We sell to drivers of 1/5-scale cars and to builders of small robots. Both strip the gears of ordinary steering servos, and we want a high-torque digital servo to offer them.

1. Output on 7.4 V: 6.4 N m (65 kg cm) at stall, 2.1 N m working and 360 degrees a second unloaded. It must carry 7 kg at 30 mm from the axis.
2. Controlled travel of a full 360 degrees, with no more than 0.6 degrees of free play at the output.
3. It must survive a stall on a full 8.4 V battery with the link in the innermost hole.
4. Duty: five minutes at a time turning against the working torque, from cold, in air up to 35 °C.
5. It goes into a panel opening of 66 x 31 mm and may be tilted in. Four M4 screws hold it through 5.6 mm rubber bushes on 75 x 18 mm. The output axis lies 17.5 mm from the middle of the opening, on its long centreline.
6. Room: 50 mm below the mounting face and 30 mm above it, lever included.
7. Customers' own levers must fit: 15-tooth H15T spline, 7.6 mm across, with an M4 centre screw. Supply a two-armed lever with M3 holes at 15, 20, 25 and 30 mm.
8. Supply 4.8 to 8.4 V; command pulses of 500 to 2,500 microseconds; a three-wire lead of at least 250 mm with a JR plug.
9. Rain and thrown mud: IP54.
10. Mass no more than 270 g with the lever.
11. 1,500 a year. Works cost no more than 90 euros each, and no more than 15,000 euros for all tooling.

# The design

## What a stall does to the parts

The 2.1 N m covers the payload: 7 kg x 9.81 x 0.03 m = 2.06 N m. The parts must be sized for more than that. Stall torque rises with voltage, so 8.4 V gives 6.4 x 8.4/7.4 = 7.3 N m. In the 15 mm hole that is a side force of 484 N on the lever. The torque is the worst case for the teeth and the side force for the bearings; the lever bends most with the link in the 30 mm hole.

The opening leaves about 30 mm of width. With 1.8 mm walls, the room inside is 26.4 mm wide, and this limits both the motor and every wheel.

## Torque and speed from a 24 mm motor

I take a brushed motor, 24 mm across and 27 mm long, with 0.85 ohm and 15,700 rpm. Bridge and lead bring the circuit to 0.9 ohm, so it draws 7.4/0.9 = 8.2 A at stall and gives 33 mN m. A ratio of 261 at an assumed 75% efficiency gives 0.033 x 261 x 0.75 = 6.5 N m, and 15,700/261 = 60 rpm, or 360 degrees a second. The torque is just reached, if the efficiency holds. The speed is not: 15,700 rpm is the bare motor's, and each mN m of drag from gears and seal takes off about 11 degrees a second. Neither the ratio nor the efficiency has any slack, so the motor needs a winding of fewer turns, which raises torque and speed but draws more current.

| Choice | Taken | Rejected, and why |
|---|---|---|
| Reduction | Spur gears | Worm: at about 40% efficiency it needs 485:1, and the speed falls to 194 degrees a second |
| Meshes | Four | Three: 6.4:1 each puts 64 teeth on the last wheel. In this width that means module 0.4, half the tooth, and a 10-tooth pinion too small for a 4 mm bore |
| Motor | Brushed | Brushless: a three-phase bridge and rotor sensing, against the cost aim |
| Angle sensor | Magnet and Hall chip | Potentiometer: the gap in its track falls inside a 360-degree travel |
| Case | Milled aluminium | Die casting: dies for four sections would use up the tooling money. Moulded plastic holds the motor's heat in |

## Four meshes on two pins

The motor stands upright beside the output, with the train above it. The meshes are 12:70, 15:57, 10:38 and 10:31, in modules 0.3, 0.4, 0.6 and 0.8, coarser as the torque grows. The first and third compound gears share a 4 mm pin, 16.4 mm from the output. The second runs on a 3 mm pin, 14.4 mm further on.

That second pin lands only 2.1 mm from the motor's axis, right over the motor pinion. So the gear plate grows a hood over the pinion, and the pin stands in the hood. The second wheel is a bell that passes over it with 0.3 mm a side.

The last mesh carries 7.3 N m / 12.4 mm = 589 N. Over 7 mm of face at module 0.8, with a form factor of about 3.7, that is 390 MPa at the root. Case-hardened 16MnCr5 bears about 430 MPa without end, or 300 reversing; the working torque makes 112. The flanks see about 1,760 MPa at stall, over the 1,500 for endless running but under the 2,400 for short peaks. Pinions are shifted by +0.4 and wheels by -0.4. This thickens the pinions' roots and leaves the centres standard.

In each compound gear the pinion's teeth are shortened at one end and drive the wheel in a broached seat. Hardening distorts a broached hole, so the second and third wheels are centred on a short ground land instead.

## Holding the output shaft

A 618/8 bearing sits in the gear plate and a 608 in the gear cover, 21.5 mm apart. The 484 N at the lever and about 620 N at the gear load them with about 540 and 1,010 N when the link pulls at mid-arm, and 590 and 1,060 N when it pulls at the arm's top face. Their static ratings are 710 and 1,370 N.

The lower journal is pressed. The upper one is 7.99 mm and slides, so the cover lifts off. The spline is smaller than the shaft seal's bore, so the seal passes over it untouched.

## A case in four sections

The case is a bottom cover, a middle case, a gear plate and a gear cover. Making the plate a section of its own lets the lower bearing seat, both lower pin seats and the spigot towards the cover be cut in one set-up. That keeps the centres of the last three meshes true. Spigots locate the sections, and four M2.5 x 40 screws from below clamp them. An 0.8 mm O-ring in a 0.6 mm rebate closes each joint. Smaller rings seal the screws and the shaft.

| Pieces | Material | Process, and what it asks |
|---|---|---|
| Four case sections | 6061-T6 | Milled in two set-ups, anodised; rounded pocket corners |
| Lever (horn) | 7075-T6 | Milled, broached; a groove for the broach's chips |
| Motor pinion, first wheel | 42CrMo4, tempered | Turned, hobbed; low flank pressure, so no hardening |
| Other pinions and wheels | 16MnCr5 | Turned, hobbed, case-hardened, ground where they fit |
| Output gear | 16MnCr5 | The same, nickel-plated, as its end stands outside the seal |
| Gear pins | Stainless 420 | Hardened, centreless ground |
| Pin seats | Phosphor bronze | Turned, reamed |
| Magnet stem | 6061-T6 | Turned |
| Board | FR4, four layers | Etched, reflowed |
| Insulating sheet | PET | Die cut |
| Grommet | Nitrile | Moulded; small tool |

One hob per module cuts both gears of a mesh, so four hobs serve the train. Motor, bearings, shims, magnet, thermistor, plug, O-rings and screws are bought.

## Board, sensor and lead

The board lies flat under the motor, whose tags are soldered straight into it. A stem carries the magnet from the output shaft down to 1 mm above the Hall chip, so no wire crosses the joint. A thermistor glued to the motor's can guards against heat, and a shunt measures the current.

The three wires leave through a grommet that grips each one. The grommet stands 4 mm out of the case, so the servo tilts into the opening lead first.

## Assembly and service

1. Press the motor pinion on its shaft and the other pinions into their wheels. Press pin seats, pins and lower bearing into the plate, and screw the motor under it.
2. Fit the first and second gears, and a shim on the 4 mm pin. Press in the output gear with the bearing's inner ring supported, so that no force passes the balls. Glue in stem and magnet.
3. Lower the plate onto the middle case. Add the third gear, the two top shims and the cover.
4. Turn it over. Fit board and grommet, solder the tags, and close the bottom.
5. Fit the lever: centre screw, then two clamp screws.

With the cover off, the third gear lifts out by hand. The first is trapped under the output gear, and so is the shim that overlaps the second gear's teeth. To free these two gears, the output gear has to be pressed out.

## Check against the brief

| Need | Verdict |
|---|---|
| 1. Torque, speed, payload | To be tested. 6.5 N m by calculation; the 75% efficiency is assumed. Speed missed: 360 degrees a second leaves out the train's drag, so a faster winding is needed. Missed when the supply or the controller fails: a 7 kg load drops |
| 2. Travel | To be tested with the firmware. Nothing stops the shaft, but the sensor reads the same at -180 and +180 degrees, so the controller must keep the two ends apart |
| 2. Free play | To be tested. 0.27 degrees from the teeth, about 0.46 with the pins' play |
| 3. Stall on 8.4 V | To be tested. The bearings' ratings are 1.2 and 1.3 times the load with the pull at the arm's top face; a ball joint 5 mm above the arm brings the lower one to about 700 N, its limit, and calls for a stronger bearing there |
| 4. Duty | To be tested. 13 W x 300 s into about 165 J/K warms the servo 24 K, to 59 °C on average; cut-out is 70 °C on the can |
| 5. Mounting | Holes and axis met. Tilted, the case measures about 65.8 mm in the 66 mm opening: to be tested |
| 6. Room | Met: 41.2 mm below, 26.1 mm above |
| 7. Spline and lever | Sizes and hole places met; the fit of customers' own levers is to be tested |
| 8. Supply, pulses | To be tested with the firmware; at 4.8 V the stall torque falls to about 4.2 N m |
| 8. Lead and plug | Met: about 280 mm of wire |
| 9. IP54 | To be tested |
| 10. Mass | To be weighed. 212 g by first allowance, about 240 g summed over the pieces |
| 11. Cost, tooling | Not costed: pieces, hobs, broaches, mould and die have to be priced before release. Brushed motor, milled case, shared hobs and standard bearings serve it |

Weak spots still open:

- The plug is rated 3 A. The working torque takes 2.9 A, and more with the faster winding, but a stall on 8.4 V takes 9.3 A until the controller cuts back after a second. Either the plug's maker must allow this, or the buyer a second supply lead; this is still to be settled.
- There is no brake, so holding costs current. At the working torque that is 2.9² x 0.85 = 7 W, and an estimated 42 K on the case. In air above about 28 °C it cannot hold that torque without end, and the limit lies lower by as much as the can is hotter than the case. The buyer has yet to say how long it must hold; without end at 35 °C, it needs a brake or more cooling.

With the bridge simply off, a 7 kg load would drop. So when the controller cuts out, it is to hold both lower transistors of the bridge on, which shorts the motor; the firmware for this isn't in the model yet. The load then turns the motor with at most 2.06/261 = 7.9 mN m, which takes 2.0 A. Through 0.9 ohm that is 1.8 V, a quarter of the unloaded speed, and the load sinks at about 50 mm a second.

The gravest: when the supply or the controller itself fails, the bridge cannot do this, and a 7 kg load drops. Here the need is missed. Before release the board must have a switch across the motor that closes by itself; its type, the current it bears and its place on the board have to be worked out, and the model that follows does not have it.

design.py (build123d, millimetres) builds the pieces and their assembly, and ends with product, the parts list, where each made piece names the folder of its shop programs. Its other words: bodies: what moves as one, the first standing still; joins: how the copies of a body hold; joints: a tree, each at 0 in the pose drawn; couples: gears, screws, belts and cables; cables: drawn only; order: each copy with the way it comes from, and how far; show: about six seconds of the product at work; yearly: how many are made in a year; spec: the ratings, loads, sizes and flows of such a product; drives: what moves each axis; tools: tool points with their payload. Part 1 of 2:

FILE: design.py
"""Giant-scale digital servo, 65 kg cm: four-part aluminium case, four steel spur meshes, magnetic encoder, clamping horn."""

from collections import namedtuple
from functools import cache
from math import acos, cos, pi, radians, sin, tan

from build123d import *


# ---- Case
CASE_L, CASE_W, CASE_H = 65, 30, 58.4
CORNER_R = 2
EDGE = 0.5  # chamfer of the case's top and bottom edges
LEAD_IN = 0.3  # chamfer of spigots, seats and shaft ends
BOTTOM_H, MIDDLE_H, PLATE_H = 8.5, 22.5, 5
MIDDLE_Z = BOTTOM_H
PLATE_Z = MIDDLE_Z + MIDDLE_H
COVER_Z = PLATE_Z + PLATE_H
COVER_H = CASE_H - COVER_Z
OUTPUT_Y = 17.5
ROOM_W, ROOM_R = 26.4, 5.2  # eight-sided room inside the covers
SPIGOT_H, SPIGOT_PLAY, SPIGOT_INSIDE = 1.6, 0.08, 24.2
CORD, REBATE_W, REBATE_H = 0.8, 1, 0.6  # O-rings of case and shaft, squeezed 25% in the rebate
CASE_SEAL_BORE = 48  # stretched 3% on its spigot, which holds it while the joint is closed
WALL = (CASE_W - ROOM_W) / 2
POCKET_R = 1.6  # inside corners of milled pockets
SCREW_X, SCREW_Y, CASE_SCREW_L = 11.6, 29.1, 40
CASE_SCREWS = [(i * SCREW_X, j * SCREW_Y) for j in (-1, 1) for i in (-1, 1)]
Thread = namedtuple("Thread", "d pitch core clear")
M2, M2_5, M3, M4 = Thread(2, 0.4, 1.6, 2.2), Thread(2.5, 0.45, 2.05, 2.7), Thread(3, 0.5, 2.5, 3.4), Thread(4, 0.7, 3.3, 4.3)

# ---- Gear train, 261:1: pinion and wheel of each mesh from the motor on
Gear = namedtuple("Gear", "module teeth shift width")
SHIFT, PRESSURE_ANGLE, THINNING = 0.4, 20, 0.02  # each tooth is thinned for backlash
MOTOR_PINION, WHEEL_1 = Gear(0.3, 12, SHIFT, 2.5), Gear(0.3, 70, -SHIFT, 1.5)
PINION_1, WHEEL_2 = Gear(0.4, 15, SHIFT, 4), Gear(0.4, 57, -SHIFT, 2)
PINION_2, WHEEL_3 = Gear(0.6, 10, SHIFT, 8.8), Gear(0.6, 38, -SHIFT, 3.5)
PINION_3, OUTPUT_WHEEL = Gear(0.8, 10, SHIFT, 10.9), Gear(0.8, 31, -SHIFT, 7)
# A pinion's shortened teeth drive its wheel in a broached seat. A hardened wheel is pressed onto a land behind them, ground on both pieces.
Seat = namedtuple("Seat", "d length pilot land")
SEAT_1, SEAT_2, SEAT_3 = Seat(6.2, WHEEL_1.width, 5.6, None), Seat(6.2, 3.5, 5.3, 6.6), Seat(8.2, WHEEL_3.width, 7, 8.8)
LAND_L, TIP_ROOM = 1.2, 0.1
PRESS = 0.02
BELL_D, BELL_BORE, BELL_H, BELL_TOP = 12, 9.6, 8.1, 3
DISH_D, DISH_H = 18.5, 0.8  # recess in the second and third wheels
Pin = namedtuple("Pin", "d length foot bush_d flange_d shim_d")  # its foot is pressed into the lower seat
MIDDLE_PIN, END_PIN = Pin(4, 21.8, 2.7, 5.5, 7, 8), Pin(3, 15.8, 3.2, 4.5, 6, 6)
PIN_PLAY = 0.02  # in the gears and in the upper seat
BORE_CLOSURE = 0.02  # the first pinion's thin bore closes in its wheel's press fit, and is ground larger by this much
BUSH_L, BUSH_FLANGE_T = 2.5, 0.5
BUSH_HOLE, REAM_STOCK = 3, 0.2  # depth of a pin seat's blind hole, and what its drill leaves
SHIM_T = 0.2  # DIN 988
GEAR_GAP, FLOAT, THRUST_PLAY = 0.3, 0.15, 0.05  # between wheels, of the output shaft, and at each end of a compound gear, where the shims set it


def centres(pinion, wheel):
    return pinion.module * (pinion.teeth + wheel.teeth) / 2


def tip_d(gear):
    return gear.module * (gear.teeth + 2 + 2 * gear.shift)


MIDDLE_Y = OUTPUT_Y - centres(PINION_3, OUTPUT_WHEEL)
END_Y = MIDDLE_Y - centres(PINION_2, WHEEL_3)
MOTOR_Y = MIDDLE_Y - centres(MOTOR_PINION, WHEEL_1)
PINS = [(MIDDLE_PIN, MIDDLE_Y), (END_PIN, END_Y)]

# ---- Bought drive parts
MOTOR_D, MOTOR_L, MOTOR_SHAFT_D = 24, 27, 2
MOTOR_BOSS_D, MOTOR_BOSS_H = 6.15, 1.5
MOTOR_SCREW_X, MOTOR_SCREW_L, MOTOR_THREAD_L = 8.5, 5, 4
TAG_X, TAG_W, TAG_T, TAG_L = 9, 2, 0.4, 2.5
MOTOR_SCREWS = [(i * MOTOR_SCREW_X, MOTOR_Y) for i in (-1, 1)]
TAGS = [(i * TAG_X, MOTOR_Y) for i in (-1, 1)]
Bearing = namedtuple("Bearing", "d width inner_ring room")  # room: a seat's shoulder touches the outer ring only
LOWER_BEARING, UPPER_BEARING = Bearing(16, 4, 10.1, 12), Bearing(22, 7, 12.5, 15)
JOURNAL_D, RING_GAP, RING_ROOM_H = 8, 0.1, 0.2
BEARING_PRESS, JOURNAL_PRESS, JOURNAL_PLAY = 0.01, 0.005, 0.01  # N7 seats, a k5 lower journal, and a g6 upper one, so that the cover lifts off
LOWER_SEAT_D, UPPER_SEAT_D = LOWER_BEARING.d - BEARING_PRESS, UPPER_BEARING.d - BEARING_PRESS
MAGNET_D, MAGNET_H = 6, 2.5

# ---- Bottom cover
FLOOR_T, SHEET_T, SHEET_W = 1.2, 0.2, 25.6
HEAD_BORE_D, HEAD_BORE_H = 4.8, 2.7
RING_CORD, RING_SEAT_D, RING_SEAT_H = 0.5, 3.7, 0.4
NOTCH_W, NOTCH_FLOOR = 7, 3.6

# ---- Middle case, heights from its lower joint
CRADLE_H, LEDGE_H = 1, 3.5
BAY_Y0, BAY_Y1, CHANNEL_W, CHANNEL_Y = 1.6, 14.6, 12.4, 28.8
POST_X, POST_D, POST_H, POST_THREAD, POST_DRILL = 9.2, 4.6, 4, 4.8, 6.2
POSTS = [(i * POST_X, OUTPUT_Y) for i in (-1, 1)]

# ---- Gear plate, heights from its lower joint
MOTOR_FACE, WEB_TOP, RIB_TOP, HOOD_TOP = 1, 2.6, 3.6, 10
RIB_W, BEARING_BOSS_D = 9, 18
PINION_ROOM_D, PINION_ROOM_TOP, PILOT_D, PILOT_H = 6, 6.4, 6.2, 2

# ---- Gear cover, heights from its lower joint
FLANGE_L, FLANGE_UP, FLANGE_T = 82, 5.2, 4
MOUNT_L, MOUNT_W, MOUNT_D, MOUNT_SLOT = 75, 18, 5.6, 2.6
MOUNTS = [(i * MOUNT_W / 2, j * MOUNT_L / 2) for j in (-1, 1) for i in (-1, 1)]
DECK_H, STEP_Y, TONGUE_Y, TONGUE_R = 3, -19, -18, 9
SHOULDER = COVER_H - DECK_H
BOSS_D, BOSS_H = 16.8, 1
BREAK = 0.2  # chamfer of the flanges and the horn
RUN_OUT = 1.2  # a chamfer ends so far before a wall
BLEND = 0.5  # at the foot of the deck's step and at the flanges' roots
ROOF_T = 1.5
RELIEF_W, RELIEF_L, RELIEF_R = 8.4, 24.5, 3.2  # pockets beside the rib
RELIEFS = [(i * (RIB_W + RELIEF_W) / 2, STEP_Y + ROOF_T + RELIEF_L / 2) for i in (-1, 1)]
END_RELIEF_W, END_RELIEF_L = 18, 9.5  # pocket under the shoulder
BEARING_TOP, SEAL_SEAT_D, SEAL_SEAT_H, SHAFT_HOLE_D = 21.6, 9.3, 1.2, 8.2
COVER_THREAD, COVER_DRILL = 7.6, 9.5

# ---- Horn, heights from the hub's underside
HORN_GAP, HORN_H = 0.2, 7.7
HUB_D, ARM_UP, ARM_T, ARM_R, TIP_R = 13.5, 1.8, 4.8, 8, 4.3
HOLE_PITCH, HORN_HOLES, SLIT_X, SLIT_END_D, SLIT_W = 5, 4, 10, 3.2, 1
LINK_HOLES = [(i * (SLIT_X + k * HOLE_PITCH), 0) for i in (-1, 1) for k in range(1, HORN_HOLES + 1)]
REACH = SLIT_X + HORN_HOLES * HOLE_PITCH
RECESS_D, RECESS_FLOOR = 8.6, 4.9
CLAMP_X, CLAMP_UP, CLAMP_SEAT, CLAMP_SCREW_L = 6.5, 3.7, 4.8, 10
CLAMP_NOTCH_W, CLAMP_NOTCH_H, CLAMP_NOTCH_R = 6.4, 6, 1.1
SOCKET_H, SOCKET_MOUTH_D, CENTRE_SCREW_L = 3.9, 7.7, 8
CHIP_ROOM_D, CHIP_ROOM_H = 8.6, 0.8  # groove at the socket's floor, in which the broach runs out
# 15-tooth giant-servo spline H15T, 7.6 across: it passes the shaft seal without touching
SPLINE_TEETH, SPLINE_D, SPLINE_ROOT, SPLINE_R, SPLINE_FLANK, SPLINE_PLAY, SPLINE_L = 15, 7.6, 6.6, 0.52, 30, 0.03, 4

# ---- Heights of the train above the base
MOTOR_Z = PLATE_Z + MOTOR_FACE
RIB_Z, HOOD_Z = PLATE_Z + RIB_TOP, PLATE_Z + HOOD_TOP
GEAR_1_Z = RIB_Z + BUSH_FLANGE_T + THRUST_PLAY
WHEEL_2_Z = GEAR_1_Z + WHEEL_1.width + GEAR_GAP
PINION_2_Z = HOOD_Z + BUSH_FLANGE_T + THRUST_PLAY
PINION_3_Z = GEAR_1_Z + PINION_1.width + SHIM_T + 2 * THRUST_PLAY
TRAIN_TOP = PINION_3_Z + PINION_3.width
CEILING_Z = TRAIN_TOP + SHIM_T + 2 * THRUST_PLAY + BUSH_FLANGE_T
CEILING = CEILING_Z - COVER_Z
LOWER_BEARING_Z, UPPER_BEARING_Z = RIB_Z - LOWER_BEARING.width, COVER_Z + BEARING_TOP - UPPER_BEARING.width
HORN_Z = CASE_H + BOSS_H + HORN_GAP

# ---- Output gear, heights from its lower end
COLLAR_D, ROOT_R = 8.8, 0.5
WHEEL_UP = PINION_3_Z + FLOAT - LOWER_BEARING_Z
COLLAR_TOP = UPPER_BEARING_Z - FLOAT - LOWER_BEARING_Z
SHAFT_L = HORN_Z + SOCKET_H - LOWER_BEARING_Z
SPLINE_TIP, SPLINE_FOOT = SPLINE_D - 2 * SPLINE_PLAY, SHAFT_L - SPLINE_L
UPPER_JOURNAL_D, CONE_L = JOURNAL_D - JOURNAL_PLAY, 0.7  # a cone of 18 degrees leads bearing and seal onto the journal
CENTRE_THREAD, CENTRE_DRILL = 8.2, 10.5
WEB_HOLES, WEB_HOLE_D, WEB_HOLE_R = 8, 4, 7.1

# ---- Encoder and board
GLUE = 0.05
BOARD_W, BOARD_T, BOARD_END = 25.4, 1.2, 29.2
BOARD_Z = MIDDLE_Z - POST_H - BOARD_T
BOARD_HOLE_D, TAG_HOLE_D, WIRE_HOLE_D, BOARD_SCREW_L = 7, 2.3, 1.2, 5
PAD_Y, PAD_PITCH = 23.5, 2.54
BEAD_W, BEAD_T, BEAD_H, BEAD_UP = 3.6, 1.6, 4, 11  # the thermistor, which lies on the motor's can
LEG_D, LEG_OUT, LEG_HOLE_D = 0.4, 0.8, 0.7
BEAD_Y = MOTOR_Y + MOTOR_D / 2 + GLUE + BEAD_T / 2
LEGS = [(i * PAD_PITCH / 2, BEAD_Y) for i in (-1, 1)]
SENSOR_H, AIR_GAP = 1.75, 1
MAGNET_Z = BOARD_Z + BOARD_T + SENSOR_H + AIR_GAP
STEM_D, STEM_SPIGOT_D, STEM_SPIGOT_L, STEM_BORE_L = 7.6, 4, 5, 17
STEM_HOLLOW_D, STEM_HOLLOW_L = 5, 20
STEM_L = LOWER_BEARING_Z - MAGNET_Z

# ---- Lead
WIRE_D, WIRE_PITCH = 1.4, 1.45
LEAD_Z = BOARD_Z + BOARD_T + WIRE_D / 2  # so low that the case tilts into a panel opening of 66 x 31, lead first
GROMMET_W, GROMMET_H, GROMMET_LIP, GROMMET_SQUEEZE = 9.2, 4, 1, 0.2
NOSE_W, NOSE_H, NOSE_L = 7, 3.2, 3
GRIP_D, GRIP_PITCH = 1.3, 1.9  # the grommet's three holes, each tight on its wire
PLUG_L, PLUG_W, PLUG_T, PLUG_PITCH = 14, 7.8, 2.6, 2.54  # JR servo plug
PLUG_X, PLUG_Y, PLUG_TURN, PLUG_RISE, PLUG_ROLL = -41.5, 55, 54, 10, 33
SOCKET_W, ENTRY_W, SOCKET_L = 1.3, 1.8, 3.5
LATCH_L, LATCH_W, LATCH_H, GROOVE_X, GROOVE_W = 4, 1.5, 0.4, 10, 0.4
# The ribbon's middle wire from the grommet to the plug: x, y, z and its twist
LEAD_WAY = [(2, 52, 6, 20), (5, 72, 7, 60), (4, 94, 6, 90), (-6, 108, 7, 90), (-19, 110, 8, 90), (-28, 107, 8, 90), (-32, 100, 8, 90),
            (-28, 95, 8, 90), (-19, 95, 8, 90), (-10, 93, 8, 90), (-3, 96, 11, 90), (-8, 101, 14, 90), (-20, 102, 14.5, 90), (-30, 101, 14.5, 90),
            (-36, 91, 14.5, 90), (-31, 80, 14.5, 90), (-20, 74, 14.5, 90), (-8, 73, 14.5, 90), (-2, 81, 14.5, 90), (-8, 88, 14.5, 90), (-19, 89, 12.5, 120),
            (-26, 84, 9, 140), (-29, 76, 7, 110)]

UP = (Align.CENTER, Align.CENTER, Align.MIN)
DOWN = (Align.CENTER, Align.CENTER, Align.MAX)


# ---- Shared sketches and features
def level(z):
    return Plane.XY.offset(z)


def polar(r, angle):
    return r * cos(angle), r * sin(angle)


def edges_at(part, z):
    """The outer edges of the flat faces at height z."""
    return [e for f in part.faces().filter_by(Plane.XY) if abs(f.center().Z - z) < 1e-4 for e in f.outer_wire().edges()]


def rims(part, z, d):
    """The round edges of diameter d at height z."""
    return [e for e in part.edges().filter_by(GeomType.CIRCLE) if abs(e.arc_center.Z - z) < 1e-4 and abs(2 * e.radius - d) < 1e-4]


def case_plan(length=CASE_L):
    with BuildSketch() as plan:
        RectangleRounded(CASE_W, length, CORNER_R)
    return plan.sketch


def octagon(width):
    """Outline of rooms, spigots and seals: it passes inside the case screws, and its far end is centred on the output."""
    with BuildSketch() as plan:
        Rectangle(width, 2 * OUTPUT_Y + width)
        chamfer(plan.vertices(), width / 2 * (1 - tan(radians(22.5))))
        fillet(plan.vertices(), ROOM_R + (width - ROOM_W) / 2)
    return plan.sketch


def drilled(d, depth, point=140):
    """A blind hole from z = 0 down, with its drill point."""
    with BuildPart() as hole:
        with BuildSketch(Plane.XZ):
            Polygon((0, 0), (0, -depth - d / 2 / tan(radians(point / 2))), (d / 2, -depth), (d / 2, 0), align=None)
        revolve(axis=Axis.Z)
    return hole.part


def tapped(thread, depth, drill_depth):
    with BuildPart() as hole:
        add(drilled(thread.core, drill_depth))
        Cylinder(thread.d / 2, depth, align=DOWN)
    return hole.part


def bush_hole(pin, reamed=BUSH_L):
    """Flat-bottomed hole for a pin seat, reamed as deep as the seat reaches."""
    with BuildPart() as hole:
        Cylinder((pin.bush_d - REAM_STOCK) / 2, BUSH_HOLE, align=DOWN)
        Cylinder(pin.bush_d / 2, reamed, align=DOWN)
        Cone(pin.bush_d / 2, pin.bush_d / 2 + BREAK, BREAK, align=DOWN)
    return hole.part


@cache
def teeth(gear):
    """Involute spur gear with its first tooth on +x."""
    m, z, alpha = gear.module, gear.teeth, radians(PRESSURE_ANGLE)
    base, tip = m * z / 2 * cos(alpha), tip_d(gear) / 2
    root = tip - 2.25 * m
    foot = root + 0.2 * m
    start = max(base, foot)
    half = (m * (pi / 2 + 2 * gear.shift * tan(alpha)) - THINNING) / (m * z) + tan(alpha) - alpha
    radii = [start + (tip - start) * (k / 4) ** 1.5 for k in range(5)]
    flank = [(r, half - tan(acos(base / r)) + acos(base / r)) for r in radii]
    pitch = 2 * pi / z
    with BuildLine() as tooth:
        for side in (-1, 1):
            Spline([polar(r, side * a) for r, a in flank])
            if start > foot:
                Line(polar(foot, side * half), polar(start, side * half))
        ThreePointArc(polar(tip, -flank[-1][1]), (tip, 0), polar(tip, flank[-1][1]))
        ThreePointArc(polar(foot, flank[0][1]), polar(root, pitch / 2), polar(foot, pitch - flank[0][1]))
    outline = Wire([edge.rotate(Axis.Z, 360 * k / z) for k in range(z) for edge in tooth.edges()])
    with BuildSketch() as plan:
        add(Face(outline))
    return plan.sketch


def toothed_seat(pinion, seat):
    """The broached hole of a wheel, which grips its pinion's shortened teeth."""
    with BuildSketch() as plan:
        add(teeth(pinion))
        Circle(seat.d / 2, mode=Mode.INTERSECT)
        Circle(seat.pilot / 2)
    return plan.sketch


def spline_plan(play=0.0):
    """The spline: round-bottomed vee flutes in a circle. The shaft is smaller than the socket by play a side."""
    r, flank, centre = SPLINE_R + play, radians(SPLINE_FLANK), SPLINE_ROOT / 2 + SPLINE_R
    x, y = centre - r * sin(flank), r * cos(flank)
    with BuildSketch() as flute:
        with BuildLine():
            ThreePointArc((x, -y), (centre - r, 0), (x, y))
            Polyline((x, y), (x + r, y + r * tan(flank)), (x + r, -y - r * tan(flank)), (x, -y))
        make_face()
    with BuildSketch() as plan:
        Circle(SPLINE_D / 2 - play)
        with PolarLocations(0, SPLINE_TEETH):
            add(flute.sketch, mode=Mode.SUBTRACT)
    return plan.sketch


# ---- Case
def make_bottom_cover():
    with BuildPart() as cover:
        extrude(case_plan(), BOTTOM_H)
        chamfer(edges_at(cover, 0), EDGE)
        extrude(level(FLOOR_T) * octagon(ROOM_W), BOTTOM_H, mode=Mode.SUBTRACT)
        extrude(level(BOTTOM_H) * octagon(ROOM_W + 2 * REBATE_W), -REBATE_H, mode=Mode.SUBTRACT)
        with Locations((0, CASE_L / 2, NOTCH_FLOOR)):
            Box(NOTCH_W, 4 * WALL, BOTTOM_H, align=UP, mode=Mode.SUBTRACT)
        with Locations(*CASE_SCREWS):
            Cylinder(M2_5.clear / 2, BOTTOM_H, align=UP, mode=Mode.SUBTRACT)
            Cylinder(RING_SEAT_D / 2, HEAD_BORE_H + RING_SEAT_H, align=UP, mode=Mode.SUBTRACT)
            Cylinder(HEAD_BORE_D / 2, HEAD_BORE_H, align=UP, mode=Mode.SUBTRACT)
    return cover.part


def bay_plan():
    """Opening in the cradle: a bay for the capacitor, and a channel for the thermistor and the magnet stem."""
    with BuildSketch() as plan:
        with Locations((0, BAY_Y0)):
            Rectangle(SPIGOT_INSIDE, BAY_Y1 - BAY_Y0, align=(Align.CENTER, Align.MIN))
        with Locations((0, MOTOR_Y)):
            Rectangle(CHANNEL_W, CHANNEL_Y - MOTOR_Y, align=(Align.CENTER, Align.MIN))
        fillet(plan.vertices(), POCKET_R)
    return plan.sketch


def cradle_plan():
    """The low part of the middle case's floor, round the motor."""
    with BuildSketch() as plan:
        add(octagon(ROOM_W))
        with Locations((0, BAY_Y1)):
            Rectangle(CASE_W, CASE_L, align=(Align.CENTER, Align.MIN), mode=Mode.SUBTRACT)
        fillet(plan.vertices().group_by(Axis.Y)[-1], ROOM_R)
    return plan.sketch


def make_middle_case():
    with BuildPart() as case:
        extrude(case_plan(), MIDDLE_H)
        extrude(octagon(ROOM_W - SPIGOT_PLAY), -SPIGOT_H)
        chamfer(edges_at(case, -SPIGOT_H), LEAD_IN)
        extrude(level(LEDGE_H) * octagon(ROOM_W), MIDDLE_H, mode=Mode.SUBTRACT)
        extrude(level(CRADLE_H) * cradle_plan(), LEDGE_H, mode=Mode.SUBTRACT)
        extrude(level(MIDDLE_H) * octagon(ROOM_W + 2 * REBATE_W), -REBATE_H, mode=Mode.SUBTRACT)
        with Locations((0, MOTOR_Y)):
            Hole(SPIGOT_INSIDE / 2)
        chamfer(rims(case, CRADLE_H, SPIGOT_INSIDE), LEAD_IN)
        extrude(bay_plan(), LEDGE_H, both=True, mode=Mode.SUBTRACT)
        with Locations(*CASE_SCREWS):
            Hole(M2_5.clear / 2)
        with Locations(*POSTS):
            Cylinder(POST_D / 2, POST_H, align=DOWN)
        with Locations(*[(x, y, -POST_H) for x, y in POSTS]):
            add(tapped(M2, POST_THREAD, POST_DRILL), rotation=(180, 0, 0), mode=Mode.SUBTRACT)
    return case.part


def under_plate_plan():
    """Recess under the gear plate, round the bearing's boss."""
    with BuildSketch() as plan:
        add(octagon(SPIGOT_INSIDE))
        with Locations((0, OUTPUT_Y)):
            Circle(BEARING_BOSS_D / 2, mode=Mode.SUBTRACT)
    return plan.sketch


def rib_plan():
    """Rib from the end pin to the bearing's boss."""
    with BuildSketch() as plan:
        with Locations((0, (END_Y + OUTPUT_Y) / 2)):
            SlotCenterToCenter(OUTPUT_Y - END_Y, RIB_W, rotation=90)
        with Locations((0, OUTPUT_Y)):
            Circle(BEARING_BOSS_D / 2)
        fillet([v for v in plan.vertices() if abs(abs(v.X) - RIB_W / 2) < 1e-4 and v.Y > MIDDLE_Y], 2 * POCKET_R)
    return plan.sketch


def hood_plan():
    """Hood over the motor pinion: it carries the end pin, and is open where the first wheel reaches in."""
    with BuildSketch() as plan:
        with Locations((0, END_Y)):
            Circle(RIB_W / 2)
        with Locations((0, MIDDLE_Y)):
            Circle(tip_d(WHEEL_1) / 2 + GEAR_GAP, mode=Mode.SUBTRACT)
    return plan.sketch


def make_gear_plate():
    with BuildPart() as plate:
        extrude(case_plan(), PLATE_H)
        extrude(level(-SPIGOT_H) * octagon(ROOM_W - SPIGOT_PLAY), PLATE_H + 2 * SPIGOT_H)
        chamfer(edges_at(plate, -SPIGOT_H) + edges_at(plate, PLATE_H + SPIGOT_H), LEAD_IN)
        extrude(level(MOTOR_FACE) * under_plate_plan(), -PLATE_H, mode=Mode.SUBTRACT)
        extrude(level(WEB_TOP) * octagon(SPIGOT_INSIDE), PLATE_H, mode=Mode.SUBTRACT)
        extrude(level(WEB_TOP) * rib_plan(), RIB_TOP - WEB_TOP)
        extrude(level(RIB_TOP) * hood_plan(), HOOD_TOP - RIB_TOP)
        with Locations((0, OUTPUT_Y, RIB_TOP)):
            CounterBoreHole(LOWER_BEARING.room / 2, LOWER_SEAT_D / 2, LOWER_BEARING.width)
        chamfer(rims(plate, RIB_TOP, LOWER_SEAT_D), LEAD_IN)
        with Locations((0, MOTOR_Y, MOTOR_FACE)):
            Cylinder(PINION_ROOM_D / 2, PINION_ROOM_TOP - MOTOR_FACE, align=UP, mode=Mode.SUBTRACT)
            Cylinder(PILOT_D / 2, PILOT_H, align=UP, mode=Mode.SUBTRACT)
        chamfer(rims(plate, MOTOR_FACE, PILOT_D), LEAD_IN)
        with Locations((0, MIDDLE_Y, RIB_TOP)):
            add(bush_hole(MIDDLE_PIN, BUSH_HOLE), mode=Mode.SUBTRACT)
        with Locations((0, END_Y, HOOD_TOP)):
            add(bush_hole(END_PIN), mode=Mode.SUBTRACT)
        with Locations(*CASE_SCREWS, *MOTOR_SCREWS):
            Hole(M2_5.clear / 2)
    return plate.part


def flange_plan():
    with BuildSketch() as plan:
        add(case_plan(FLANGE_L))
        with Locations(*MOUNTS):
            Circle(MOUNT_D / 2, mode=Mode.SUBTRACT)
        with GridLocations(MOUNT_W, FLANGE_L, 2, 2):
            Rectangle(MOUNT_SLOT, FLANGE_L - MOUNT_L, mode=Mode.SUBTRACT)
    return plan.sketch


def deck_plan():
    """The raised deck, with its tongue toward the motor end."""
    with BuildSketch() as plan:
        with Locations((0, (STEP_Y + CASE_L / 2) / 2)):
            RectangleRounded(CASE_W, CASE_L / 2 - STEP_Y, CORNER_R)
        with Locations((0, TONGUE_Y)):
            Circle(TONGUE_R)
        fillet([v for v in plan.vertices() if abs(v.Y - STEP_Y) < 1e-4 and abs(v.X) < TONGUE_R], CORNER_R)
    return plan.sketch


def chamfered(plan, z, height, size, below=False):
    """One storey of a piece, with its top edge chamfered, and the one below if asked."""
    with BuildPart() as storey:
        extrude(level(z) * plan, height)
        chamfer(edges_at(storey, z + height) + edges_at(storey, z) * below, size)
    return storey.part


def blend(plan, floor, z):
    """The fillet at the foot of a storey, as far as the floor that it stands on reaches."""
    with BuildPart() as foot:
        with Locations((0, 0, z)):
            Box(2 * CASE_W, 2 * CASE_L, BLEND, align=DOWN)
        extrude(level(z) * plan, 2 * BLEND)
        fillet(foot.faces().filter_by(Plane.XY).sort_by(Axis.Z)[1].inner_wires().edges(), BLEND)
        extrude(level(z) * floor, BLEND, mode=Mode.INTERSECT)
    return foot.part


def relief_plan():
    with BuildSketch() as plan:
        with Locations(*RELIEFS):
            RectangleRounded(RELIEF_W, RELIEF_L, RELIEF_R)
    return plan.sketch


def end_relief_plan():
    with BuildSketch() as plan:
        with Locations((0, STEP_Y - END_RELIEF_L / 2)):
            RectangleRounded(END_RELIEF_W, END_RELIEF_L, RELIEF_R)
    return plan.sketch


def make_gear_cover():
    with BuildPart() as cover:
        add(chamfered(case_plan(), 0, SHOULDER, EDGE))
        add(chamfered(deck_plan(), 0, COVER_H, EDGE))
        add(chamfered(flange_plan(), FLANGE_UP, FLANGE_T, BREAK, below=True))
        with Locations((0, STEP_Y - RUN_OUT)):
            Box(CASE_W, 2 * CORNER_R, SHOULDER, align=(Align.CENTER, Align.MIN, Align.MIN))
        with Locations((0, 0, FLANGE_UP)):
            Box(CASE_W, CASE_L + 2 * RUN_OUT, FLANGE_T, align=UP)
        add(blend(deck_plan(), case_plan(), SHOULDER))
        add(blend(case_plan(), case_plan(FLANGE_L), FLANGE_UP + FLANGE_T))
        with BuildSketch(Plane.XZ.offset(-OUTPUT_Y)):
            with Locations((0, COVER_H)):
                Rectangle(BOSS_D / 2 - BOSS_H, BOSS_H, align=Align.MIN)
            with Locations((BOSS_D / 2 - BOSS_H, COVER_H)):
                Circle(BOSS_H)
        revolve(axis=Axis((0, OUTPUT_Y, 0), (0, 0, 1)))
        extrude(octagon(ROOM_W), CEILING, mode=Mode.SUBTRACT)
        extrude(octagon(ROOM_W + 2 * REBATE_W), REBATE_H, mode=Mode.SUBTRACT)
        extrude(level(CEILING) * relief_plan(), COVER_H - ROOF_T - CEILING, mode=Mode.SUBTRACT)
        extrude(level(CEILING) * end_relief_plan(), SHOULDER - ROOF_T - CEILING, mode=Mode.SUBTRACT)
        with Locations((0, OUTPUT_Y)):
            Cylinder(UPPER_SEAT_D / 2, BEARING_TOP, align=UP, mode=Mode.SUBTRACT)
            Cylinder(UPPER_BEARING.room / 2, BEARING_TOP + RING_ROOM_H, align=UP, mode=Mode.SUBTRACT)
            Cylinder(SEAL_SEAT_D / 2, BEARING_TOP + SEAL_SEAT_H, align=UP, mode=Mode.SUBTRACT)
            Hole(SHAFT_HOLE_D / 2)
        chamfer(rims(cover, CEILING, UPPER_SEAT_D), LEAD_IN)
        for pin, y in PINS:
            with Locations((0, y, CEILING)):
                add(bush_hole(pin), rotation=(180, 0, 0), mode=Mode.SUBTRACT)
        with Locations(*CASE_SCREWS):
            add(tapped(M2_5, COVER_THREAD, COVER_DRILL), rotation=(180, 0, 0), mode=Mode.SUBTRACT)
    return cover.part


# ---- Horn
def arm_plan():
    lean = acos((ARM_R - TIP_R) / REACH)
    (x0, y0), (x1, y1) = polar(ARM_R, lean), polar(TIP_R, lean)
    with BuildSketch() as plan:
        with BuildLine():
            for i in (-1, 1):
                ThreePointArc((-x0, i * y0), (0, i * ARM_R), (x0, i * y0))
                ThreePointArc((i * (REACH + x1), -y1), (i * (REACH + TIP_R), 0), (i * (REACH + x1), y1))
                for j in (-1, 1):
                    Line((i * x0, j * y0), (i * (REACH + x1), j * y1))
        make_face()
    return plan.sketch


def clamp_notch_plan():
    """Seats of the two clamp screws' heads, one on each side."""
    with BuildSketch() as plan:
        with Locations(*[(i * CLAMP_X, i * (CLAMP_SEAT + ARM_R / 2)) for i in (-1, 1)]):
            RectangleRounded(CLAMP_NOTCH_W, ARM_R, CLAMP_NOTCH_R)
    return plan.sketch


CLAMP_SEATS = [Plane((i * CLAMP_X, i * CLAMP_SEAT, CLAMP_UP), x_dir=(1, 0, 0), z_dir=(0, i, 0)) for i in (-1, 1)]


def make_horn():
    with BuildPart() as horn:
        add(chamfered(arm_plan(), ARM_UP, ARM_T, BREAK))
        Cylinder(HUB_D / 2, HORN_H, align=UP)
        with Locations((0, 0, HORN_H)):
            CounterBoreHole(M4.clear / 2, RECESS_D / 2, HORN_H - RECESS_FLOOR)
        chamfer(rims(horn, HORN_H, HUB_D) + rims(horn, HORN_H, RECESS_D), BREAK)
        extrude(spline_plan(), SOCKET_H, mode=Mode.SUBTRACT)
        Cone(SOCKET_MOUTH_D / 2, 0, SOCKET_MOUTH_D / 2, align=UP, mode=Mode.SUBTRACT)
        with Locations((0, 0, SOCKET_H)):
            Cylinder(CHIP_ROOM_D / 2, CHIP_ROOM_H, align=DOWN, mode=Mode.SUBTRACT)
        with Locations(*LINK_HOLES):
            Hole(M3.d / 2)
        with GridLocations(2 * SLIT_X, 0, 2, 1):
            Hole(SLIT_END_D / 2)
        Box(2 * SLIT_X, SLIT_W, HORN_H, align=UP, mode=Mode.SUBTRACT)
        extrude(clamp_notch_plan(), CLAMP_NOTCH_H, mode=Mode.SUBTRACT)
        with Locations(*CLAMP_SEATS):
            Cylinder(M2_5.clear / 2, CLAMP_SEAT, align=DOWN, mode=Mode.SUBTRACT)
            Cylinder(M2_5.d / 2, CLAMP_SEAT + ARM_R, align=DOWN, mode=Mode.SUBTRACT)
    return horn.part


# ---- Gears
def make_motor_pinion():
    with BuildPart() as pinion:
        extrude(teeth(MOTOR_PINION), MOTOR_PINION.width)
        Hole(MOTOR_SHAFT_D / 2)
        chamfer(rims(pinion, 0, MOTOR_SHAFT_D), BREAK)
    return pinion.part


def seated_pinion(gear, seat, pin, closure=0.0):
    """A pinion whose teeth are shortened at one end, to be pressed into its wheel up to the step."""
    with BuildPart() as pinion:
        Cylinder((seat.d - TIP_ROOM if seat.land else seat.d + PRESS) / 2, seat.length, align=UP)
        chamfer(edges_at(pinion, 0), BREAK)
        with Locations((0, 0, seat.length)):
            if seat.land:
                Cylinder((seat.land + PRESS) / 2, LAND_L, align=DOWN)
            Cylinder(tip_d(gear), gear.width - seat.length, align=UP)
        extrude(teeth(gear), gear.width, mode=Mode.INTERSECT)
        Hole((pin.d + closure) / 2)
    return pinion.part


def make_first_pinion():
    return seated_pinion(PINION_1, SEAT_1, MIDDLE_PIN, BORE_CLOSURE)


def make_second_pinion():
    return seated_pinion(PINION_2, SEAT_2, END_PIN)


def make_third_pinion():
    return seated_pinion(PINION_3, SEAT_3, MIDDLE_PIN)


def make_first_wheel():
    with BuildPart() as wheel:
        extrude(teeth(WHEEL_1), WHEEL_1.width)
        extrude(toothed_seat(PINION_1, SEAT_1), WHEEL_1.width, mode=Mode.SUBTRACT)
    return wheel.part


def make_third_wheel():
    with BuildPart() as wheel:
        extrude(teeth(WHEEL_3), WHEEL_3.width)
        extrude(toothed_seat(PINION_3, SEAT_3), WHEEL_3.width, mode=Mode.SUBTRACT)
        Cylinder(SEAT_3.land / 2, LAND_L, align=UP, mode=Mode.SUBTRACT)
        chamfer(rims(wheel, 0, SEAT_3.land), BREAK)
        with Locations((0, 0, WHEEL_3.width)):
            Cylinder(DISH_D / 2, DISH_H, align=DOWN, mode=Mode.SUBTRACT)
    return wheel.part


def make_second_wheel():
    """Bell-shaped, to pass over the gear plate's hood."""
    with BuildPart() as wheel:
        Cylinder(BELL_D / 2, BELL_H, align=UP)
        chamfer(edges_at(wheel, BELL_H), EDGE)
        extrude(teeth(WHEEL_2), WHEEL_2.width)
        Cylinder(DISH_D / 2, DISH_H, align=UP, mode=Mode.SUBTRACT)
        Cylinder(BELL_BORE / 2, BELL_H - BELL_TOP, align=UP, mode=Mode.SUBTRACT)
        extrude(toothed_seat(PINION_2, SEAT_2), BELL_H, mode=Mode.SUBTRACT)
        with Locations((0, 0, BELL_H)):
            Cylinder(SEAT_2.land / 2, LAND_L, align=DOWN, mode=Mode.SUBTRACT)
        chamfer(rims(wheel, BELL_H, SEAT_2.land), BREAK)
    return wheel.part


def make_output_gear():
    with BuildPart() as gear:
        Cylinder((JOURNAL_D + JOURNAL_PRESS) / 2, LOWER_BEARING.width, align=UP)
        with Locations((0, 0, LOWER_BEARING.width)):
            Cylinder(COLLAR_D / 2, COLLAR_TOP - LOWER_BEARING.width, align=UP)
        with Locations((0, 0, COLLAR_TOP)):
            Cylinder(UPPER_JOURNAL_D / 2, SPLINE_FOOT - CONE_L - COLLAR_TOP, align=UP)
        with Locations((0, 0, SPLINE_FOOT)):
            Cone(UPPER_JOURNAL_D / 2, SPLINE_TIP / 2, CONE_L, align=DOWN)
            Cylinder(SPLINE_TIP / 2, SPLINE_L, align=UP)
        chamfer(edges_at(gear, 0) + edges_at(gear, SHAFT_L), LEAD_IN)
        with BuildSketch(level(SHAFT_L)):
            Circle(SPLINE_D)
            add(spline_plan(SPLINE_PLAY), mode=Mode.SUBTRACT)
        extrude(amount=-SPLINE_L, mode=Mode.SUBTRACT)
        extrude(level(WHEEL_UP) * teeth(OUTPUT_WHEEL), OUTPUT_WHEEL.width)
        fillet(rims(gear, WHEEL_UP, COLLAR_D) + rims(gear, WHEEL_UP + OUTPUT_WHEEL.width, COLLAR_D), ROOT_R)
        with PolarLocations(WEB_HOLE_R, WEB_HOLES):
            Hole(WEB_HOLE_D / 2)
        with Locations((0, 0, SHAFT_L)):
            add(tapped(M4, CENTRE_THREAD, CENTRE_DRILL), mode=Mode.SUBTRACT)
        add(drilled(STEM_SPIGOT_D, STEM_BORE_L), rotation=(180, 0, 0), mode=Mode.SUBTRACT)
        chamfer(rims(gear, 0, STEM_SPIGOT_D), LEAD_IN)
    return gear.part


def gear_pin(pin):
    with BuildPart() as part:
        Cylinder((pin.d - PIN_PLAY) / 2, pin.length, align=UP)
        Cylinder((pin.d + PRESS) / 2, pin.foot, align=UP)
        chamfer(edges_at(part, 0) + edges_at(part, pin.length), LEAD_IN)
    return part.part


def make_middle_pin():
    return gear_pin(MIDDLE_PIN)


def make_end_pin():
    return gear_pin(END_PIN)


def flanged_bush(pin):
    """The flange stands on z = 0 and is the gear's thrust face."""
    with BuildPart() as seat:
        Cylinder((pin.bush_d + PRESS) / 2, BUSH_L, align=DOWN)
        Cylinder(pin.flange_d / 2, BUSH_FLANGE_T, align=UP)
        Hole(pin.d / 2)
        chamfer(rims(seat, -BUSH_L, pin.bush_d + PRESS) + rims(seat, BUSH_FLANGE_T, pin.d), LEAD_IN)
    return seat.part


def make_pin_seat():
    return flanged_bush(END_PIN)


def make_middle_pin_seat():
    return flanged_bush(MIDDLE_PIN)


# ---- Encoder and electrics
def make_magnet_stem():
    with BuildPart() as stem:
        Cylinder(STEM_D / 2, STEM_L, align=UP)
        Cylinder((STEM_SPIGOT_D - GLUE) / 2, STEM_L + STEM_SPIGOT_L, align=UP)
        chamfer(edges_at(stem, 0) + edges_at(stem, STEM_L + STEM_SPIGOT_L), LEAD_IN)
        Cylinder((MAGNET_D + GLUE) / 2, MAGNET_H, align=UP, mode=Mode.SUBTRACT)
        add(drilled(STEM_HOLLOW_D, STEM_HOLLOW_L), rotation=(180, 0, 0), mode=Mode.SUBTRACT)
    return stem.part


WIRE_PADS = [(k * PAD_PITCH, PAD_Y) for k in (-1, 0, 1)]  # ground, supply, pulse


def board_plan(inset=0.0):
    """The board ends short of the grommet's lip."""
    with BuildSketch() as plan:
        add(octagon(BOARD_W - 2 * inset))
        with Locations((0, BOARD_END - inset)):
            Rectangle(CASE_W, CASE_L, align=(Align.CENTER, Align.MIN), mode=Mode.SUBTRACT)
    return plan.sketch


def make_control_board():
    with BuildPart() as board:
        extrude(board_plan(), BOARD_T)
        for places, d in (([(0, MOTOR_Y)], BOARD_HOLE_D), (POSTS, M2.clear), (TAGS, TAG_HOLE_D), (WIRE_PADS, WIRE_HOLE_D), (LEGS, LEG_HOLE_D)):
            with Locations(*places):
                Hole(d / 2)
    return board.part


def make_insulating_sheet():
    with BuildPart() as sheet:
        extrude(octagon(SHEET_W), SHEET_T)
    return sheet.part


def wire_ways(start, length):
    """The passages of the three wires, along y."""
    with BuildPart() as way:
        with BuildSketch(Plane.XZ.offset(-start)):
            with GridLocations(GRIP_PITCH, 0, 3, 1):
                Circle(GRIP_D / 2)
        extrude(amount=-length)
    return way.part


GROMMET_L = WALL + 2 * GROMMET_LIP + NOSE_L


def grommet_body():
    """Along y, with the case's outer face at y = 0 and the wires at z = 0. Its neck fills the notch, and carries the seal's rebate across it."""
    with BuildPart() as body:
        with Locations((0, 0, NOTCH_FLOOR - GROMMET_SQUEEZE - LEAD_Z)):
            Box(NOTCH_W + 2 * GROMMET_SQUEEZE, WALL, BOTTOM_H - NOTCH_FLOOR + 2 * GROMMET_SQUEEZE, align=(Align.CENTER, Align.MAX, Align.MIN))
        with Locations((0, -WALL, BOTTOM_H - REBATE_H - LEAD_Z)):
            Box(GROMMET_W, REBATE_W, BOTTOM_H, align=(Align.CENTER, Align.MIN, Align.MIN), mode=Mode.SUBTRACT)
        with BuildSketch(Plane.XZ.offset(WALL), Plane.XZ.offset(-GROMMET_LIP)):
            with Locations((0, (NOSE_H - GROMMET_H) / 2)):
                RectangleRounded(GROMMET_W, GROMMET_H, EDGE)
        extrude(amount=GROMMET_LIP)
        with BuildSketch(Plane.XZ.offset(-GROMMET_LIP)):
            SlotOverall(NOSE_W, NOSE_H)
        extrude(amount=-NOSE_L)
        fillet(body.faces().sort_by(Axis.Y)[-1].edges(), EDGE)
    return body.part


def make_grommet():
    with BuildPart() as grommet:
        add(grommet_body())
        add(wire_ways(-WALL - GROMMET_LIP, GROMMET_L), mode=Mode.SUBTRACT)
    return grommet.part


# ---- Bought parts
def make_motor():
    with BuildPart() as motor:
        Cylinder(MOTOR_D / 2, MOTOR_L, align=DOWN)
        fillet(motor.edges().filter_by(GeomType.CIRCLE), EDGE)
        with Locations((0, 0, -MOTOR_L / 2)):
            Cylinder(MOTOR_BOSS_D / 2, MOTOR_L + 2 * MOTOR_BOSS_H)
        Hole((MOTOR_SHAFT_D + 2 * PIN_PLAY) / 2)
        with GridLocations(2 * MOTOR_SCREW_X, 0, 2, 1):
            Cylinder(M2_5.d / 2, MOTOR_THREAD_L, align=DOWN, mode=Mode.SUBTRACT)
        with Locations(*[(x, 0, -MOTOR_L) for x, _ in TAGS]):
            Box(TAG_T, TAG_W, TAG_L, align=DOWN)
    return motor.part


def make_motor_rotor():
    """The motor's shaft; the knurl under the pinion is drawn as a plain round over its crests"""
    with BuildPart() as rotor:
        with Locations((0, 0, RIB_Z - MOTOR_Z)):
            Cylinder(MOTOR_SHAFT_D / 2, RIB_Z - MOTOR_Z + MOTOR_L + MOTOR_BOSS_H, align=DOWN)
            Cylinder((MOTOR_SHAFT_D + PRESS) / 2, MOTOR_PINION.width, align=UP)
        chamfer(rotor.faces().sort_by(Axis.Z)[-1].edges(), BREAK)
    return rotor.part


def ring(outside, inside, height, edge=0.0):
    with BuildPart() as part:
        Cylinder(outside / 2, height, align=UP)
        if edge:
            chamfer(part.edges().filter_by(GeomType.CIRCLE), edge)
        Hole(inside / 2)
    return part.part


def inner_ring(bearing):
    return ring(bearing.inner_ring, JOURNAL_D, bearing.width)


def outer_ring(bearing):
    """With its balls and cage, drawn as one ring that lies below the faces"""
    with BuildPart() as outer:
        add(ring(bearing.d, bearing.inner_ring + RING_GAP, bearing.width, BREAK))
        with Locations((0, 0, 0), (0, 0, bearing.width)):
            Cylinder(0.44 * bearing.d, 2 * BREAK, mode=Mode.SUBTRACT)
    return outer.part


def shim(pin):
    return ring(pin.shim_d, pin.d, SHIM_T)


def make_thermistor():
    """A flat bead on two legs, which stand in the board; z = 0 is the top of the board."""
    with BuildPart() as thermistor:
        with Locations((0, 0, BEAD_UP)):
            Box(BEAD_W, BEAD_T, BEAD_H, align=UP)
        fillet(thermistor.edges(), LEAD_IN)
        with Locations(*[(x, 0, BEAD_UP) for x, _ in LEGS]):
            Cylinder(LEG_D / 2, BEAD_UP + BOARD_T + LEG_OUT, align=DOWN)
    return thermistor.part


def make_magnet():
    with BuildPart() as magnet:
        Cylinder(MAGNET_D / 2, MAGNET_H, align=UP)
        chamfer(magnet.edges().filter_by(GeomType.CIRCLE), BREAK)
    return magnet.part


def o_ring(bore, cord):
    with BuildPart() as seal:
        Torus((bore + cord) / 2, cord / 2)
    return seal.part


def make_case_seal():
    """An O-ring, stretched round a spigot."""
    path = octagon(ROOM_W - SPIGOT_PLAY + CORD).wire()
    with BuildPart() as seal:
        with BuildSketch(Plane(path @ 0, z_dir=path % 0)):
            Circle(CORD / 2)
        sweep(path=path)
    return seal.part


def screw(thread, length, head_d, head_h, crown, key):
    """A screw with a hexagon socket of that key, or a cross recess if it has none."""
    with BuildPart() as part:
        Cylinder(head_d / 2, head_h, align=UP)
        fillet(edges_at(part, head_h), crown)
        Cylinder(thread.d / 2, length, align=DOWN)
        chamfer(edges_at(part, -length), 0.12 * thread.d)
        with BuildSketch(level(head_h)):
            if key:
                RegularPolygon(key / 2, 6, major_radius=False)
            else:
                Rectangle(thread.d, thread.d / 4)
                Rectangle(thread.d / 4, thread.d)
        extrude(amount=-0.55 * head_h, mode=Mode.SUBTRACT)
    return part.part


def cap_screw(length):
    return screw(M2_5, length, 4.5, 2.5, 0.3, 2)  # ISO 4762


def make_plug():
    """From its mating face along x: three sockets, their latch windows and wire entries, and two keyed edges."""
    with BuildPart() as plug:
        Box(PLUG_L, PLUG_W, PLUG_T, align=(Align.MIN, Align.CENTER, Align.CENTER))
        chamfer(plug.edges().filter_by(Axis.X).group_by(Axis.Z)[0], EDGE)
        for k in (-1, 0, 1):
            with Locations((0, k * PLUG_PITCH)):
                Box(2 * SOCKET_L, SOCKET_W, SOCKET_W, mode=Mode.SUBTRACT)
            with Locations((PLUG_L, k * PLUG_PITCH)):
                Box(2 * SOCKET_L, ENTRY_W, ENTRY_W, mode=Mode.SUBTRACT)
            with Locations((PLUG_L / 2, k * PLUG_PITCH, PLUG_T / 2)):
                Box(LATCH_L, LATCH_W, LATCH_H, align=DOWN, mode=Mode.SUBTRACT)
        with Locations(*[(GROOVE_X, i * PLUG_W / 2) for i in (-1, 1)]):
            Box(GROOVE_W, GROOVE_W, PLUG_T, mode=Mode.SUBTRACT)
    return plug.part


# ---- Places
def meshed(gear, turn, mate, way):
    """How far the mate is turned, when it lies from the gear in that direction and a tooth meets a gap."""
    return (way + 180 + (180 - gear.teeth * (turn - way)) / mate.teeth) % (360 / mate.teeth)


TURN_3 = meshed(OUTPUT_WHEEL, 0, PINION_3, -90)
TURN_2 = meshed(WHEEL_3, TURN_3, PINION_2, -90)
TURN_1 = meshed(WHEEL_2, TURN_2, PINION_1, 90)
TURN_MOTOR = meshed(WHEEL_1, TURN_1, MOTOR_PINION, -90)
OVER = Rot(180, 0, 0)
HORN_AT = Pos(0, OUTPUT_Y, HORN_Z)
PLUG_TILT = Rot(0, 0, PLUG_TURN) * Rot(0, -PLUG_RISE, 0) * Rot(-PLUG_ROLL, 0, 0)
PLUG_AT = Pos(PLUG_X, PLUG_Y, -(PLUG_TILT * make_plug()).bounding_box().min.Z) * PLUG_TILT


def wire(k, finish):
    """One wire of the ribbon: it lies on the board with its bare end soldered into a hole, and runs through the grommet and the coils into the plug."""
    inward = (PLUG_AT * Pos(-1, 0)).position - PLUG_AT.position
    lip = CASE_L / 2 - WALL - GROMMET_LIP
    way = [Vector(0, lip + GROMMET_L, LEAD_Z), *(Vector(p[:3]) for p in LEAD_WAY), (PLUG_AT * Pos(PLUG_L, 0)).position]
    points = [((k * PAD_PITCH, PAD_Y, LEAD_Z), (0, 1, 0)), ((k * GRIP_PITCH, lip, LEAD_Z), (0, 1, 0)), ((k * GRIP_PITCH, lip + GROMMET_L, LEAD_Z), (0, 1, 0))]
    for before, here, after, (*_, twist) in zip(way, way[1:], way[2:], LEAD_WAY):
        along = ((here - before).normalized() + (after - here).normalized()).normalized()
        left = Vector(0, 0, 1).cross(along).normalized()
        across = left * cos(radians(twist)) + along.cross(left) * sin(radians(twist))
        points.append((here - across * k * WIRE_PITCH, along))
    points += [((PLUG_AT * Pos(x, k * PLUG_PITCH)).position, inward) for x in (PLUG_L, PLUG_L - SOCKET_L)]
    return {"d": WIRE_D, "finish": finish, "through": [["case", list(p), list(d)] for p, d in points]}

if __name__ == "__main__":
    pin_seat, middle_pin_seat, middle_shim = make_pin_seat(), make_middle_pin_seat(), shim(MIDDLE_PIN)
    case_seal, screw_ring = make_case_seal(), o_ring(M2_5.d, RING_CORD)
    case_screw, clamp_screw = cap_screw(CASE_SCREW_L), cap_screw(CLAMP_SCREW_L)
    motor_screw = screw(M2_5, MOTOR_SCREW_L, 5, 2.1, 1.1, None)  # ISO 7045
    board_screw = screw(M2, BOARD_SCREW_L, 4, 1.6, 0.8, None)  # ISO 7045
    centre_screw = screw(M4, CENTRE_SCREW_L, 7.6, 2.2, 1.9, 2.5)  # ISO 7380
    assembly = Compound(children=[
        Location((0, 0, 0)) * make_bottom_cover(),  # Bottom cover-1
        Location((0, 0, MIDDLE_Z)) * make_middle_case(),  # Middle case-1
        Location((0, 0, PLATE_Z)) * make_gear_plate(),  # Gear plate-1
        Location((0, 0, COVER_Z)) * make_gear_cover(),  # Gear cover-1
        *[Location((0, 0, z)) * case_seal for z in (MIDDLE_Z - REBATE_H / 2, PLATE_Z - REBATE_H / 2, COVER_Z + REBATE_H / 2)],  # Case seal
        *[Location((x, y, HEAD_BORE_H)) * OVER * case_screw for x, y in CASE_SCREWS],  # Case screw
        *[Location((x, y, HEAD_BORE_H + RING_SEAT_H / 2)) * screw_ring for x, y in CASE_SCREWS],  # Screw seal
        Location((0, MOTOR_Y, MOTOR_Z)) * make_motor(),  # Motor-1
        Location((0, MOTOR_Y, MOTOR_Z)) * make_motor_rotor(),  # Motor rotor-1
        Location((0, MOTOR_Y, RIB_Z), TURN_MOTOR) * make_motor_pinion(),  # Motor pinion-1
        *[Location((x, y, PLATE_Z + WEB_TOP)) * motor_screw for x, y in MOTOR_SCREWS],  # Motor screw
        Location((0, MIDDLE_Y, RIB_Z)) * middle_pin_seat,  # Middle pin seat-1
        Location((0, MIDDLE_Y, CEILING_Z)) * OVER * middle_pin_seat,  # Middle pin seat-2
        Location((0, END_Y, HOOD_Z)) * pin_seat,  # Pin seat-1
        Location((0, END_Y, CEILING_Z)) * OVER * pin_seat,  # Pin seat-2
        Location((0, MIDDLE_Y, RIB_Z - BUSH_L)) * make_middle_pin(),  # Middle pin-1
        Location((0, END_Y, HOOD_Z - BUSH_HOLE)) * make_end_pin(),  # End pin-1
        Location((0, MIDDLE_Y, GEAR_1_Z), TURN_1) * make_first_wheel(),  # First wheel-1
        Location((0, MIDDLE_Y, GEAR_1_Z), TURN_1) * make_first_pinion(),  # First pinion-1
        Location((0, END_Y, WHEEL_2_Z), TURN_2) * make_second_wheel(),  # Second wheel-1
        Location((0, END_Y, PINION_2_Z), TURN_2) * make_second_pinion(),  # Second pinion-1
        Location((0, MIDDLE_Y, TRAIN_TOP - WHEEL_3.width), TURN_3) * make_third_wheel(),  # Third wheel-1
        Location((0, MIDDLE_Y, TRAIN_TOP), TURN_3) * OVER * make_third_pinion(),  # Third pinion-1
        *[Location((0, MIDDLE_Y, z)) * middle_shim for z in (PINION_3_Z - THRUST_PLAY - SHIM_T, TRAIN_TOP + THRUST_PLAY)],  # Middle shim
        Location((0, END_Y, TRAIN_TOP + THRUST_PLAY)) * shim(END_PIN),  # Shim-1
        Location((0, OUTPUT_Y, LOWER_BEARING_Z)) * make_output_gear(),  # Output gear-1
        Location((0, OUTPUT_Y, LOWER_BEARING_Z)) * inner_ring(LOWER_BEARING),  # Bearing inner ring-1
        Location((0, OUTPUT_Y, LOWER_BEARING_Z)) * outer_ring(LOWER_BEARING),  # Bearing outer ring-1
        Location((0, OUTPUT_Y, UPPER_BEARING_Z)) * inner_ring(UPPER_BEARING),  # Upper bearing inner ring-1
        Location((0, OUTPUT_Y, UPPER_BEARING_Z)) * outer_ring(UPPER_BEARING),  # Upper bearing outer ring-1
        Location((0, OUTPUT_Y, COVER_Z + BEARING_TOP + (RING_ROOM_H + SEAL_SEAT_H) / 2)) * o_ring(JOURNAL_D, CORD),  # Shaft seal-1
        Location((0, OUTPUT_Y, MAGNET_Z)) * make_magnet_stem(),  # Magnet stem-1
        Location((0, OUTPUT_Y, MAGNET_Z)) * make_magnet(),  # Magnet-1
        Location((0, 0, BOARD_Z)) * make_control_board(),  # Control board-1
        Location((0, BEAD_Y, BOARD_Z + BOARD_T)) * make_thermistor(),  # Thermistor-1
        *[Location((x, y, BOARD_Z)) * OVER * board_screw for x, y in POSTS],  # Board screw
        Location((0, 0, FLOOR_T)) * make_insulating_sheet(),  # Insulating sheet-1
        Location((0, CASE_L / 2, LEAD_Z)) * make_grommet(),  # Grommet-1
        PLUG_AT * make_plug(),  # Plug-1
        HORN_AT * make_horn(),  # Horn-1
        *[HORN_AT * Location(seat) * clamp_screw for seat in CLAMP_SEATS],  # Clamp screw
        HORN_AT * Location((0, 0, RECESS_FLOOR)) * centre_screw,  # Centre screw-1
    ])


def made(name, material, finish, **more):
    return {name: {"folder": name.lower().replace(" ", "_"), "material": material, "finish": finish, **more}}


def copies(name, *numbers):
    return [f"{name}-{n}" for n in numbers]


def put(names, way, travel):
    return {"put": names, "from": list(way), "travel": travel}


def hinge(name, y, z, **more):
    return {"name": name, "type": "hinge", "on": "case", "moves": name, "at": [0, y, z], "axis": [0, 0, 1], **more}


def mesh(follows, drive, pinion, wheel, between):
    return {"follows": follows, "drive": drive, "ratio": -wheel.teeth / pinion.teeth, "between": between}


GEAR_STEEL = "case-hardening steel 16MnCr5"
TOUGH_STEEL = "alloy steel 42CrMo4"  # quenched and tempered as sold: it takes a press fit without cracking
ALUMINIUM, BLACK, RED = "aluminium 6061-T6", "#1c1d21 anodised aluminium", "#b5262b anodised aluminium"
STAINLESS = "stainless steel 304"
MOTOR = "brushed DC motor 2427 with knurled shaft, 7.4 V, 0.85 ohm, 15700 rpm, 35 mN m at 8.7 A stall"
BEARING_618_8 = "ball bearing 618/8, open, 8 x 16 x 4, static rating 710 N"
BEARING_608 = "ball bearing 608, open, 8 x 22 x 7, static rating 1370 N"
ABOVE, BELOW = (0, 0, 1), (0, 0, -1)
STALL, WORKING = 6.4, 2.1

product = {
    "name": "Giant-scale digital servo, 65 kg cm",
    "yearly": 1500,
    "pieces": {
        **made("Bottom cover", ALUMINIUM, BLACK),
        **made("Middle case", ALUMINIUM, RED),
        **made("Gear plate", ALUMINIUM, BLACK),
        **made("Gear cover", ALUMINIUM, BLACK),
        **made("Horn", "aluminium 7075-T6", BLACK),
        **made("Motor pinion", TOUGH_STEEL, "steel"),  # its flanks bear 490 MPa at the rated torque and 860 at stall, and need no case
        **made("First wheel", TOUGH_STEEL, "steel"),
        **made("First pinion", GEAR_STEEL, "steel"),
        **made("Second wheel", GEAR_STEEL, "steel"),  # 610 and 1070 MPa
        **made("Second pinion", GEAR_STEEL, "steel"),
        **made("Third wheel", GEAR_STEEL, "steel"),  # 860 and 1500 MPa
        **made("Third pinion", GEAR_STEEL, "steel"),
        **made("Output gear", GEAR_STEEL, "nickel"),  # its end stands outside the seal
        **made("Middle pin", "stainless steel 420", "stainless steel"),
        **made("End pin", "stainless steel 420", "stainless steel"),
        **made("Pin seat", "phosphor bronze", "bronze"),
        **made("Middle pin seat", "phosphor bronze", "bronze"),
        **made("Magnet stem", ALUMINIUM, "aluminium"),
        **made("Control board", "FR4", "green plastic"),
        **made("Insulating sheet", "PET", "clear"),
        **made("Grommet", "rubber NBR", "black rubber"),
        "Motor": {"bought": MOTOR, "material": "steel", "finish": "zinc steel", "grams": 37,
                  "threads": [{"male": False, "d": M2_5.d, "pitch": M2_5.pitch, "from": [x, 0, 0], "to": [x, 0, -MOTOR_THREAD_L]} for x, _ in MOTOR_SCREWS]},
        "Motor rotor": {"bought": MOTOR, "material": "steel", "finish": "steel", "grams": 0.9},
        "Bearing inner ring": {"bought": BEARING_618_8, "material": "bearing steel 100Cr6", "finish": "steel", "grams": 0.8},
        "Bearing outer ring": {"bought": BEARING_618_8, "material": "bearing steel 100Cr6", "finish": "steel", "grams": 2.4},
        "Upper bearing inner ring": {"bought": BEARING_608, "material": "bearing steel 100Cr6", "finish": "steel", "grams": 3.2},
        "Upper bearing outer ring": {"bought": BEARING_608, "material": "bearing steel 100Cr6", "finish": "steel", "grams": 8.4},
        "Shim": {"bought": "shim washer DIN 988 3 x 6 x 0.2", "material": "spring steel", "finish": "steel"},
        "Middle shim": {"bought": "shim washer DIN 988 4 x 8 x 0.2", "material": "spring steel", "finish": "steel"},
        "Thermistor": {"bought": "NTC thermistor 10 kohm, B 3950, epoxy-coated, leaded, to 125 C", "material": "epoxy", "finish": "black plastic", "grams": 0.1},
        "Magnet": {"bought": "MAGNET 6x2.5"},  # magnetised across its diameter
        "Case seal": {"bought": f"O-ring {CASE_SEAL_BORE} x {CORD} NBR", "material": "rubber NBR", "finish": "black rubber"},
        "Shaft seal": {"bought": "ORING 8x0.8", "material": "rubber NBR"},
        "Screw seal": {"bought": "ORING 2.5x0.5", "material": "rubber NBR"},
        # Every screw goes in with removable thread lock.
        "Case screw": {"bought": f"ISO4762 M2.5x{CASE_SCREW_L}", "material": STAINLESS, "finish": "blackened steel"},
        "Clamp screw": {"bought": f"ISO4762 M2.5x{CLAMP_SCREW_L}", "material": STAINLESS, "finish": "blackened steel"},
        "Centre screw": {"bought": f"ISO7380 M4x{CENTRE_SCREW_L}", "material": STAINLESS, "finish": "blackened steel"},
        "Motor screw": {"bought": f"ISO7045 M2.5x{MOTOR_SCREW_L}"},
        "Board screw": {"bought": f"ISO7045 M2x{BOARD_SCREW_L}"},
        "Plug": {"bought": "JR servo plug for supply and pulse, 3 sockets at 2.54, 8.4 V DC, 3 A", "material": "PA6", "finish": "black plastic", "grams": 0.5},  # its crimped sockets are left out
    },
    "bodies": {
        "case": ["Middle case-1"],
        "output": ["Output gear-1", "Horn-1", "Centre screw-1", "Magnet stem-1", "Magnet-1", *copies("Clamp screw", 1, 2), "Bearing inner ring-1", "Upper bearing inner ring-1"],
        "third gear": ["Third wheel-1", "Third pinion-1"],
        "second gear": ["Second wheel-1", "Second pinion-1"],
        "first gear": ["First wheel-1", "First pinion-1"],
        "rotor": ["Motor rotor-1", "Motor pinion-1"],
    },
